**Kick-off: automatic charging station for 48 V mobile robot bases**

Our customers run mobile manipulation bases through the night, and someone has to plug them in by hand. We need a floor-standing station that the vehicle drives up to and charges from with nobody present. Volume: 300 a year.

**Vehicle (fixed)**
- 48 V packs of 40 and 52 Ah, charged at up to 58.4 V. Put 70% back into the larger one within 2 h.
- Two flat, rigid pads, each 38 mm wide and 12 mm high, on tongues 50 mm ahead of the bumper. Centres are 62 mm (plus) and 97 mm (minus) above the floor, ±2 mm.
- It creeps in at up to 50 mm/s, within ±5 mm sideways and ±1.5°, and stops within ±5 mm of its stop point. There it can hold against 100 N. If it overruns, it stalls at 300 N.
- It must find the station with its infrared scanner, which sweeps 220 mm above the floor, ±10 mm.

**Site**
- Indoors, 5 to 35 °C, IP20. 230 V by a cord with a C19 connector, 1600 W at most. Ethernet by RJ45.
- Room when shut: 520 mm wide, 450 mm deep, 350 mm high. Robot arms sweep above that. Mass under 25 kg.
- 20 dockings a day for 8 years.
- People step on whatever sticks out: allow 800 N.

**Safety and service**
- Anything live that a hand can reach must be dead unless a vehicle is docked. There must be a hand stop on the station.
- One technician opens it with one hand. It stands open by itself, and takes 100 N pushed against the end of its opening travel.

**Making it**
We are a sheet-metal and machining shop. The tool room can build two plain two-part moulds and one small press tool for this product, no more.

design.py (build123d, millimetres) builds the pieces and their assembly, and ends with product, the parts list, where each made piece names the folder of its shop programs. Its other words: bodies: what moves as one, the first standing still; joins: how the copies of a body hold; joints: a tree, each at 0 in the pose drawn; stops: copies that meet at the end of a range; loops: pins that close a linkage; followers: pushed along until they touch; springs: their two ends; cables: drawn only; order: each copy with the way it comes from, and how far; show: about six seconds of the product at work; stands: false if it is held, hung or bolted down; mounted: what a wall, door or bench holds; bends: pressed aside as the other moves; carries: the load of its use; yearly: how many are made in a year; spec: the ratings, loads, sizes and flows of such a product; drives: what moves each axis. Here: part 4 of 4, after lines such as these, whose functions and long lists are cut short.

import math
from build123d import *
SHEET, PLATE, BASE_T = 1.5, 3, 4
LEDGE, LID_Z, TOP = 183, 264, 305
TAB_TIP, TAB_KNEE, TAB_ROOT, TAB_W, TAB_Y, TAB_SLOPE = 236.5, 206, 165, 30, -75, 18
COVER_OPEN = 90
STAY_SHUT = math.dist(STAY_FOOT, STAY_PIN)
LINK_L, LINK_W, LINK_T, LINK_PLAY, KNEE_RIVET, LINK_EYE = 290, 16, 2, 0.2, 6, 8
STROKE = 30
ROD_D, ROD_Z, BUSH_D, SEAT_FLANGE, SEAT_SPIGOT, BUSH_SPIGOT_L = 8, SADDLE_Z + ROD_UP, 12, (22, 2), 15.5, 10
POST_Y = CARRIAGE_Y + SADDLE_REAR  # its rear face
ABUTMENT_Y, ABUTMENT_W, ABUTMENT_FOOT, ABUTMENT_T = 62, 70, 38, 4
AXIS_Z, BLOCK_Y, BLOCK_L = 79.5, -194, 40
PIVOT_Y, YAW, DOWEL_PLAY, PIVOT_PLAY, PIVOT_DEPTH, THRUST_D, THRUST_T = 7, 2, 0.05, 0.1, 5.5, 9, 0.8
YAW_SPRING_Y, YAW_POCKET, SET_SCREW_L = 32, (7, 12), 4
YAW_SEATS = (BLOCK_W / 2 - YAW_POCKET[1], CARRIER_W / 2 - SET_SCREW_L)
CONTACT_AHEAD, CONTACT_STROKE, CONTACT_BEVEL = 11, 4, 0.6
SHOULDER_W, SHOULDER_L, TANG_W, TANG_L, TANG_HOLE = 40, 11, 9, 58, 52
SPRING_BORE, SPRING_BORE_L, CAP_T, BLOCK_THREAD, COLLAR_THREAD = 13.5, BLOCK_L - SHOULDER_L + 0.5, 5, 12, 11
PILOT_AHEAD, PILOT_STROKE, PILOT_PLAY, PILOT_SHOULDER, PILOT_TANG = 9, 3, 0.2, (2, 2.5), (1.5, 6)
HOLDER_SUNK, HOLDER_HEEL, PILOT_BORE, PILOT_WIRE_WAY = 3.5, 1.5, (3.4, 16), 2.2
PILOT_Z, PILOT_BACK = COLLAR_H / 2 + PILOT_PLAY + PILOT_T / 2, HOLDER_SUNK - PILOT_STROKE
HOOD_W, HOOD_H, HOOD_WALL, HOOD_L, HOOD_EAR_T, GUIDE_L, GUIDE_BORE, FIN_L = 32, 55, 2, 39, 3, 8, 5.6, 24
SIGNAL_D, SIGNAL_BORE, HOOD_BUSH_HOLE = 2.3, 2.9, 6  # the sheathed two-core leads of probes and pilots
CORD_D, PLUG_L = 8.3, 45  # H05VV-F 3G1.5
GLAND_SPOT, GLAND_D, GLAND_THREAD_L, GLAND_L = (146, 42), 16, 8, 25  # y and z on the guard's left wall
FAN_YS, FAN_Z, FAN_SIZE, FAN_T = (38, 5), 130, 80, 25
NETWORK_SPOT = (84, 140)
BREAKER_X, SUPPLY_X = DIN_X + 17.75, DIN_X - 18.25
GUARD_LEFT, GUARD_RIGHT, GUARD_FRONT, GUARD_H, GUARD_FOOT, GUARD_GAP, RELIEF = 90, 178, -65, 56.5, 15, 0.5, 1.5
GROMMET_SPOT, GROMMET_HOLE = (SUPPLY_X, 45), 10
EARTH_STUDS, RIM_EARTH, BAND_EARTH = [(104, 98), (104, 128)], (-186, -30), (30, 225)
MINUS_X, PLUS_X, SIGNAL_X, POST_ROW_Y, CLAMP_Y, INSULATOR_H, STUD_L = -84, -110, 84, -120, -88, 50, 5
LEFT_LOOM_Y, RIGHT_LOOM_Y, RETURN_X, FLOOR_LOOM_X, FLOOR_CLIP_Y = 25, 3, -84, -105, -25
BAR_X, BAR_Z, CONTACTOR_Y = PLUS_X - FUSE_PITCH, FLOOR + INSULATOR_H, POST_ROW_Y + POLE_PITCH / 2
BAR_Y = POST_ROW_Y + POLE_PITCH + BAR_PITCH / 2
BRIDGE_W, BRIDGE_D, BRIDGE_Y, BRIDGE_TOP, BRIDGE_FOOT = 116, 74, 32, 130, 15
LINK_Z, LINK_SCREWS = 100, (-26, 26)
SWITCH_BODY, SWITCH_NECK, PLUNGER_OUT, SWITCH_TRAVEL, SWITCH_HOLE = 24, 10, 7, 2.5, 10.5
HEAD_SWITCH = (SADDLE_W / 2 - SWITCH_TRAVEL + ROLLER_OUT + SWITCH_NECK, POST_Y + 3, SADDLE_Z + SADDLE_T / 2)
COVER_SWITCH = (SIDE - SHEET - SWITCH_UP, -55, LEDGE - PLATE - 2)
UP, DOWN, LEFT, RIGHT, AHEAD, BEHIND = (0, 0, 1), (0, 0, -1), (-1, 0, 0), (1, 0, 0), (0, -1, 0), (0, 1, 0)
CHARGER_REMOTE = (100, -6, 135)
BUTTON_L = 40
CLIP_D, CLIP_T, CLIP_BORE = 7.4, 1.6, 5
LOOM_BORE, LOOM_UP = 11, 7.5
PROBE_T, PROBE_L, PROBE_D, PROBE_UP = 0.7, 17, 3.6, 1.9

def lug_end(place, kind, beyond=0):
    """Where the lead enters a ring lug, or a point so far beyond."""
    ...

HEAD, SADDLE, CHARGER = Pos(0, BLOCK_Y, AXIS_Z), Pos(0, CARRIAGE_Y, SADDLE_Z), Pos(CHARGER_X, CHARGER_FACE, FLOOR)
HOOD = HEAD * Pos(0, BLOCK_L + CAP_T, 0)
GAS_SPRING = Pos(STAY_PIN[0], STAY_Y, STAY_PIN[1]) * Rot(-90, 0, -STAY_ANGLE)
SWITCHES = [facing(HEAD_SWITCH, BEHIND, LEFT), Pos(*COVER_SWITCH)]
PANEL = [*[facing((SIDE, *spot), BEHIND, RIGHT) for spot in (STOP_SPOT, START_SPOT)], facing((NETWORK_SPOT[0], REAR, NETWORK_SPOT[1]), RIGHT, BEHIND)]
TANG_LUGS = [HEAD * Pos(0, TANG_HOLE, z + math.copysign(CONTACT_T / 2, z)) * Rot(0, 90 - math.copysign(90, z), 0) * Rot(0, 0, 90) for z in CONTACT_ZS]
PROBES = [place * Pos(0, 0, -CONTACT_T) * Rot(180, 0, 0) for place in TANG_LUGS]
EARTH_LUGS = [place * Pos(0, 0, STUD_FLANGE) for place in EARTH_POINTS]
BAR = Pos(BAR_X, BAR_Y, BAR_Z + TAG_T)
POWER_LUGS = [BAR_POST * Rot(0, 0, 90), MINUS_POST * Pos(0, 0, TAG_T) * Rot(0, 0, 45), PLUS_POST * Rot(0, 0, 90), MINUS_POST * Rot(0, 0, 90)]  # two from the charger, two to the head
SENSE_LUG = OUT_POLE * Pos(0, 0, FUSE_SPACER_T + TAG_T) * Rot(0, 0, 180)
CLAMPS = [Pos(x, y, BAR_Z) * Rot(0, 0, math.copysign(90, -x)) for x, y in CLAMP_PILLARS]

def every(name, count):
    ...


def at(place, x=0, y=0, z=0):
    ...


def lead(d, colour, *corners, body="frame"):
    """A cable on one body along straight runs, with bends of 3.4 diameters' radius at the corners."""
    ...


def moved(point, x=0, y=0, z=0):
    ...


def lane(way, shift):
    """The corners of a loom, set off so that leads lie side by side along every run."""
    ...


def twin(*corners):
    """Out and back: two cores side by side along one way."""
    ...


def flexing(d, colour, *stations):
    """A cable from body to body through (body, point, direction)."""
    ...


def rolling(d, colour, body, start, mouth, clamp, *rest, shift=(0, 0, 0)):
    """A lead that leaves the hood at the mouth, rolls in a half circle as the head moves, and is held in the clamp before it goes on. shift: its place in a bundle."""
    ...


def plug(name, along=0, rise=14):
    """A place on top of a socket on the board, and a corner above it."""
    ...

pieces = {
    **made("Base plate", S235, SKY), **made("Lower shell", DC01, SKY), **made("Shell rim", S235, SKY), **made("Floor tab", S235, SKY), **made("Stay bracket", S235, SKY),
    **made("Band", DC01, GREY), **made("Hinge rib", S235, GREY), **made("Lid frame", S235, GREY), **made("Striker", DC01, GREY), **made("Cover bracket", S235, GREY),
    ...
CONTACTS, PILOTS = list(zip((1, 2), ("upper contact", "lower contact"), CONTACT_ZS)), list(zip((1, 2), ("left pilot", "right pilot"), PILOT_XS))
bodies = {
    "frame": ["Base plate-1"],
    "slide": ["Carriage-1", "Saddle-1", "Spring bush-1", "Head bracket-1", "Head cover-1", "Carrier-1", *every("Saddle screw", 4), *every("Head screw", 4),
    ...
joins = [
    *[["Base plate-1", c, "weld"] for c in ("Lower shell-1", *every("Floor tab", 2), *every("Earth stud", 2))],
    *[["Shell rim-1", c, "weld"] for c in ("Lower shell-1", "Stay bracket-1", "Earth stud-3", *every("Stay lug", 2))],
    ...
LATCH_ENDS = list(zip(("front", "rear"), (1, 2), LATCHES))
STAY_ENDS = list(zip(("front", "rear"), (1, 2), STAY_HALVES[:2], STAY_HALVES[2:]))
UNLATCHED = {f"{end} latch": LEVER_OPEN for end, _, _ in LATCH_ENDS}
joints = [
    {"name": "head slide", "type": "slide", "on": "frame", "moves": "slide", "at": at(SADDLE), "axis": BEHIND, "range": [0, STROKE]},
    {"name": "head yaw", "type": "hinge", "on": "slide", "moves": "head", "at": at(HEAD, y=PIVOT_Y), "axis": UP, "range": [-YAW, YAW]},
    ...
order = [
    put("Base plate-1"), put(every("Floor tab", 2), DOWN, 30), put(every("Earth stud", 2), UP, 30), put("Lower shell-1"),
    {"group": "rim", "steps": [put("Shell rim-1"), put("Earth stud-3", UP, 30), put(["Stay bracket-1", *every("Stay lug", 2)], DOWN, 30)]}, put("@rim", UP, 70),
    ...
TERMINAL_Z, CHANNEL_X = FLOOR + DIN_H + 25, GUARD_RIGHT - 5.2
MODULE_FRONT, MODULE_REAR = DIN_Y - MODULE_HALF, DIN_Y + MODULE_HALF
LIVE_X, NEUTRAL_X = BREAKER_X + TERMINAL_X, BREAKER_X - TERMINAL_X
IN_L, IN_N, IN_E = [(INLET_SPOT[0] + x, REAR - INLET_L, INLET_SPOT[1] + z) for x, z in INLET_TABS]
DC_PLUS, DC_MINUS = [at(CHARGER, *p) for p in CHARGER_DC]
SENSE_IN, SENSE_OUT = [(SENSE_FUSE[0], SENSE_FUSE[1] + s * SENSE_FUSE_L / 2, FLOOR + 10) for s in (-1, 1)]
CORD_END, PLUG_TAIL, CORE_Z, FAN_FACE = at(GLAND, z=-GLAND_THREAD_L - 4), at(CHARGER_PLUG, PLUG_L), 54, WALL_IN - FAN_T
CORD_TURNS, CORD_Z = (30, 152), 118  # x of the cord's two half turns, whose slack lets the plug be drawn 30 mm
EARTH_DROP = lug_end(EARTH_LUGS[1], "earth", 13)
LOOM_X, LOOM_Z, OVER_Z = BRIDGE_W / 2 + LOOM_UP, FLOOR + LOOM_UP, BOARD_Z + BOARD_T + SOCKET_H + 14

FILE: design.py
LEFT_LOOM = [(-LOOM_X, LEFT_LOOM_Y, OVER_Z), (-LOOM_X, LEFT_LOOM_Y, 36), (FLOOR_LOOM_X, LEFT_LOOM_Y, 30), (FLOOR_LOOM_X, -5, LOOM_Z), (FLOOR_LOOM_X, -45, LOOM_Z)]
RIGHT_LOOM = [(LOOM_X, RIGHT_LOOM_Y, OVER_Z), (LOOM_X, RIGHT_LOOM_Y, GROMMET_SPOT[1])]
RETURN_DROP, SENSE_DROP = lug_end(POWER_LUGS[1], "power", 22), lug_end(SENSE_LUG, "sense", 10)
COIL, COIL_Y = (BAR_X + 20 * math.cos(math.pi / 4), CONTACTOR_Y + 20 * math.sin(math.pi / 4), LOOM_Z), BAR_Y - 4.5
SPOUTS = [(0, BLOCK_Y + BLOCK_L + CAP_T + HOOD_L + GUIDE_L, lug_end(place, "contact")[2]) for place in TANG_LUGS]
SIGNAL_START, SIGNAL_Z = at(HOOD, y=HOOD_L - SHEET - 2), BAR_Z + CLIP_D / 2 + 0.1
SIGNAL_UP = moved(RIGHT_LOOM[0], y=-3.2, z=8)
SIGNAL_WAY = [(SIGNAL_X, -112, SIGNAL_Z), (SIGNAL_X, -112, 22), (SIGNAL_X, -40, 22), (*SIGNAL_UP[:2], 22), SIGNAL_UP]
PROBE_ENDS = [at(place, PROBE_L, 0, PROBE_UP) for place in PROBES]
SIGNAL_LEADS = [  # body, start, mouth, place in the bundle, place on the head socket
    ("head", SIGNAL_START, moved(SIGNAL_START, y=6), (1.15, 0, -0.66), -5),
    *[(body, end, (0, SPOUTS[0][1], end[2]), shift, pole) for (_, body, _), end, shift, pole in zip(CONTACTS, PROBE_ENDS, ((0, 2, 1.33), (-1.15, 0, -0.66)), (0, 5))]]

# Rails: mains 230 V 7.5 A from the filtered inlet through the two-pole breaker to auxiliary supply and charger cord, 1.5 mm2.
#   DC 58.4 V 25 A from the charger through current sensor, contactor and fuse to the lower contact, back from the upper contact by the minus post, 6 mm2.
#   The fuse is the first thing that the vehicle's battery meets in the cabinet.
#   24 V 1.5 A from the auxiliary supply to the controller, which feeds coil, fans and link module, and makes 5 V for its chip and sensors.
# Stop chain: 24 V, stop button, cover switch, head switch. The controller reads it behind each. Behind the cover switch it feeds the fans;
#   behind the head switch the contactor's coil and the optocoupler that enables the charger, each with a transistor.
#   Each of the head's cores meets 4.7 kilohms or more on the board, so one that chafes on a live tang passes 12 mA at most.
cables = [
    # mains and earth
    lead(3, "brown", IN_L, moved(IN_L, y=-14), (CHANNEL_X, 76, 25), (CHANNEL_X, -48, 25), (LIVE_X, -48, TERMINAL_Z), (LIVE_X, MODULE_FRONT, TERMINAL_Z)),
    lead(3, "blue", IN_N, moved(IN_N, y=-13), (CHANNEL_X, 72, 19), (CHANNEL_X, -55, 19), (NEUTRAL_X, -55, TERMINAL_Z), (NEUTRAL_X, MODULE_FRONT, TERMINAL_Z)),
    *[lead(3, colour, (x, MODULE_REAR, z), (x, y, z), (x + SUPPLY_X - BREAKER_X, y, z), (x + SUPPLY_X - BREAKER_X, MODULE_REAR, z)) for colour, x, y, z in (("brown", LIVE_X, 82, 42), ("blue", NEUTRAL_X, 78, 46))],
    lead(CORD_D, "black", PLUG_TAIL, (CORD_TURNS[1], *PLUG_TAIL[1:]), *[(x, GLAND_SPOT[0], CORD_Z) for x in CORD_TURNS[::-1]], (CORD_TURNS[0], *GLAND_SPOT), CORD_END),
    *[lead(3, colour, moved(CORD_END, 0, *core), moved(CORD_END, out, *core), (CORD_END[0] + out, y, z), (x, y, z), (x, MODULE_REAR, CORE_Z))
      for colour, core, out, x, y, z in (("brown", (0, 1.7), 18, LIVE_X, 100, CORE_Z + 4), ("blue", (-1.5, -0.9), 13, NEUTRAL_X, 93, CORE_Z))],
    lead(3, "green", moved(CORD_END, 0, 1.5, -0.9), (EARTH_DROP[0], GLAND_SPOT[0] + 1.5, GLAND_SPOT[1] - 0.9), (*EARTH_DROP[:2], GLAND_SPOT[1] - 0.9), EARTH_DROP, lug_end(EARTH_LUGS[1], "earth")),
    lead(3, "green", IN_E, (IN_E[0], EARTH_STUDS[0][1], IN_E[2]), lug_end(EARTH_LUGS[0], "earth", 11), lug_end(EARTH_LUGS[0], "earth")),
    flexing(3, "green", ("frame", lug_end(EARTH_LUGS[2], "earth"), (0.87, 0.5, 0)), ("frame", (-134, -6, 214), (0, 0.3, 1)), ("cover", (-162, -16, 242), (-1, -0.2, 0)),
            ("cover", lug_end(EARTH_LUGS[3], "earth", 6), BEHIND), ("cover", lug_end(EARTH_LUGS[3], "earth"), BEHIND)),
    flexing(3, "green", ("cover", lug_end(EARTH_LUGS[4], "earth"), RIGHT), ("cover", (-160, 30, 276), BEHIND), ("cover", (-152, 85, 285), RIGHT), ("cover", (-142, 30, 294), AHEAD),
            ("cover", lug_end(EARTH_LUGS[5], "earth"), RIGHT)),
    # charging current
    lead(5, "red", DC_PLUS, (*DC_PLUS[:2], lug_end(POWER_LUGS[0], "power")[2]), lug_end(POWER_LUGS[0], "power")),
    lead(5, "black", lug_end(POWER_LUGS[1], "power"), RETURN_DROP, (*RETURN_DROP[:2], LOOM_Z), (RETURN_X, -50, LOOM_Z), (RETURN_X, 0, LOOM_Z), (*DC_MINUS[:2], LOOM_Z), DC_MINUS),
    rolling(5, "red", "lower contact", lug_end(TANG_LUGS[1], "contact"), SPOUTS[1], CLAMPS[0], lug_end(POWER_LUGS[2], "power")),
    rolling(5, "black", "upper contact", lug_end(TANG_LUGS[0], "contact"), SPOUTS[0], CLAMPS[1], lug_end(POWER_LUGS[3], "power")),
    # 24 V and the stop chain
    *twin(*plug("supply"), *[moved(p, -2.2, 2.8) for p in RIGHT_LOOM], (GUARD_LEFT - LOOM_UP, -15, GROMMET_SPOT[1]), (GUARD_LEFT - LOOM_UP, -80, GROMMET_SPOT[1]),
          (SUPPLY_X, -80, GROMMET_SPOT[1]), (SUPPLY_X, MODULE_FRONT, GROMMET_SPOT[1])),
    *twin(*plug("chain", -10), *[moved(p, 2.2, 2) for p in RIGHT_LOOM], (86, -5, HEAD_SWITCH[2]), (86, *HEAD_SWITCH[1:]), at(SWITCHES[0], z=-SWITCH_BODY)),
    *twin(*plug("chain", -5, 18), (150, COVER_SWITCH[1], 140), (*COVER_SWITCH[:2], 140), at(SWITCHES[1], z=-SWITCH_BODY)),
    *twin(*plug("chain", 5), at(PANEL[0], z=-BUTTON_L - 22), at(PANEL[0], z=-BUTTON_L)),
    *twin(*plug("contactor", 6.25), *lane(LEFT_LOOM, 2.4), (FLOOR_LOOM_X + 2.4, COIL_Y, LOOM_Z + 2.4), (COIL[0], COIL_Y, LOOM_Z), COIL),
    *[core for s, y in zip((-1, 1), FAN_YS) for core in twin(*plug("fan", 3.75 * s, 24), (s * 150, y + 20 * s, 165), (s * FAN_FACE, y + 20 * s, 165))],
    # signals
    *twin(*plug("chain"), (100, 45, OVER_Z), at(PANEL[1], z=-BUTTON_L - 22), at(PANEL[1], z=-BUTTON_L)),
    *twin(*plug("chain", 10, 12), moved(at(CHARGER, *CHARGER_REMOTE), 14, -9, 13), moved(at(CHARGER, *CHARGER_REMOTE), y=-9), at(CHARGER, *CHARGER_REMOTE)),
    lead(3, "grey", *plug("contactor", -3.75), *lane(LEFT_LOOM[:-1], -0.5), (FLOOR_LOOM_X - 0.5, BAR_Y, LOOM_Z - 0.5), (BAR_X + 10, BAR_Y, LOOM_Z), at(BAR, 10, 0, -10)),
    lead(2, "red", lug_end(SENSE_LUG, "sense"), SENSE_DROP, (*SENSE_DROP[:2], SENSE_IN[2]), moved(SENSE_IN, -7, -44), moved(SENSE_IN, y=-16), SENSE_IN),
    lead(2, "red", *plug("battery", 2.5), *lane(LEFT_LOOM[:3], -2.6), moved(SENSE_OUT, y=36), SENSE_OUT),
    lead(2, "black", *plug("battery", -2.5, 11), *[moved(p, 2.5, -2.5) for p in (LEFT_LOOM[0], (-LOOM_X, LEFT_LOOM_Y, 96))], moved(DC_MINUS, 5, 0, -17), moved(DC_MINUS, 5)),
    lead(3, "grey", *plug("link", rise=11), (BRIDGE_W / 2 + 14, 17, OVER_Z - 3), (BRIDGE_W / 2 + 14, 17, LINK_Z + 20)),
    lead(5, "yellow", (BRIDGE_W / 2 + 10, 45, LINK_Z + 20), (BRIDGE_W / 2 + 10, 45, NETWORK_SPOT[1]), at(PANEL[2], z=-80), at(PANEL[2], z=-30)),
    # the leads of pilots and probes, which share a clamp, and the pilots' cores inside the hood
    *[rolling(SIGNAL_D, "grey", body, start, mouth, CLAMPS[2], *[moved(p, *shift) for p in SIGNAL_WAY], *plug("head", pole, 22 + shift[2])[::-1], shift=shift) for body, start, mouth, shift, pole in SIGNAL_LEADS],
    *[flexing(0.9, "white", (body, at(HEAD, x, PILOT_BACK + PILOT_TANG[1], PILOT_Z), BEHIND), ("head", at(HOOD, x, 4, PILOT_Z), BEHIND), ("head", at(HOOD, x * 1.2, 22, 12), (0, 0.6, -0.8)),
              ("head", moved(SIGNAL_START, x / 20), BEHIND)) for _, body, x in PILOTS],
]

DOCKED = {"upper contact": CONTACT_STROKE, "lower contact": CONTACT_STROKE, **{name: PILOT_AHEAD - CONTACT_AHEAD + CONTACT_STROKE for _, name, _ in PILOTS}}
AT_REST = {name: 0 for name in ("head slide", *DOCKED)}
product = {
    "name": "Automatic charging station for a mobile robot base",
    "yearly": 300,
    "pieces": pieces, "bodies": bodies, "joins": joins, "joints": joints, "order": order, "cables": cables,
    "stops": [
        {"joint": "head slide", "at": 0, "between": ["Saddle-1", "Stop pad-1"]}, {"joint": "head slide", "at": STROKE, "between": ["Spring bush-1", "Stop pad-2"]},
        *[{"joint": "head yaw", "at": angle, "between": ["Buffer block-1", "Carrier-1"]} for angle in (-YAW, YAW)],
        *[{"joint": name, "at": travel, "between": [f"Contact-{n}", stop]} for n, name, _ in CONTACTS for travel, stop in ((0, "Collar-1"), (CONTACT_STROKE, "Buffer block-1"))],
        *[{"joint": name, "at": travel, "between": [f"Pilot contact-{n}", stop]} for n, name, _ in PILOTS for travel, stop in ((0, "Pilot holder-1"), (PILOT_STROKE, "Buffer block-1"))],
        {"joint": "cover", "at": 0, "between": ["Band-1", "Shell rim-1"]}, *[{"joint": "cover", "at": COVER_OPEN, "between": [f"Stay link-{n}", f"Stay arm-{n}"]} for n in (1, 2)],
        *[{"joint": f"{end} latch", "at": 0, "between": [f"Latch lever-{n}", "Lower shell-1"]} for end, n, _ in LATCH_ENDS]],
    "loops": [{"between": ["gas rod", "frame"], "at": at(GAS_SPRING, STAY_SHUT), "axis": AHEAD},
              *[{"between": [f"{end} link", "cover"], "at": at(link, z=LINK_T / 2), "axis": AHEAD} for end, _, _, link in STAY_ENDS]],
    "bends": [[f"Buffer-{n}", f"Striker-{n + 1}"] for n in (1, 2)],
    "followers": [
        {"joint": "head switch", "between": ["Switch roller-1", "Saddle-1"], "toward": -1}, {"joint": "cover switch", "between": ["Switch plunger-1", "Striker-1"], "toward": 1},
        *[{"joint": f"{end} loop", "between": [f"Latch loop-{n}", f"Keeper-{n}", "Shell rim-1"], "toward": -1} for end, n, _ in LATCH_ENDS]],
    "springs": [
        {"copy": "Main spring-1", "from": ["frame", [0, ABUTMENT_Y - SEAT_FLANGE[1], ROD_Z]], "to": ["slide", [0, POST_Y + SEAT_FLANGE[1], ROD_Z]]},
        *[{"copy": f"Contact spring-{n}", "from": ["head", at(HEAD, 0, BLOCK_L, z)], "to": [name, at(HEAD, 0, SHOULDER_L, z)]} for n, name, z in CONTACTS],
        *[{"copy": f"Pilot spring-{n}", "from": ["head", at(HEAD, x, PILOT_BORE[1], PILOT_Z)], "to": [name, at(HEAD, x, PILOT_BACK, PILOT_Z)]} for n, name, x in PILOTS],
        *[{"copy": f"Yaw spring-{n}", "from": ["slide", at(HEAD, s * YAW_SEATS[1], YAW_SPRING_Y)], "to": ["head", at(HEAD, s * YAW_SEATS[0], YAW_SPRING_Y)]} for n, s in ((1, -1), (2, 1))]],
    "drives": [{"joint": f"{side} fan", "by": [f"Fan frame-{n}", f"Fan impeller-{n}"], "rated": 0.002, "peak": 0.004, "speed": 18000} for n, side in ((1, "left"), (2, "right"))],
    "stands": False, "mounted": every("Floor tab", 2),
    "carries": [{"on": every("Contact", 2), "newtons": 300, "way": BEHIND}],
    "show": [
        {"move": {**DOCKED, "head yaw": YAW}, "seconds": 0.5},
        {"move": {"head slide": STROKE, "head yaw": -YAW}, "seconds": 1},
        {"move": {"head yaw": 0, "left fan": 1080, "right fan": 1080}, "seconds": 0.6},
        {"move": AT_REST, "seconds": 0.8},
        {"move": UNLATCHED, "seconds": 0.6},
        {"move": {"cover": COVER_OPEN}, "seconds": 1.4},
        {"move": {**DOCKED, "head slide": STROKE}, "seconds": 0.8},
        {"move": AT_REST, "seconds": 0.6}],
    "spec": {"size": [2 * TAB_TIP, None, TOP], "grams": 20000, "volts": 230, "watts": 1600, "ip": 20},
}
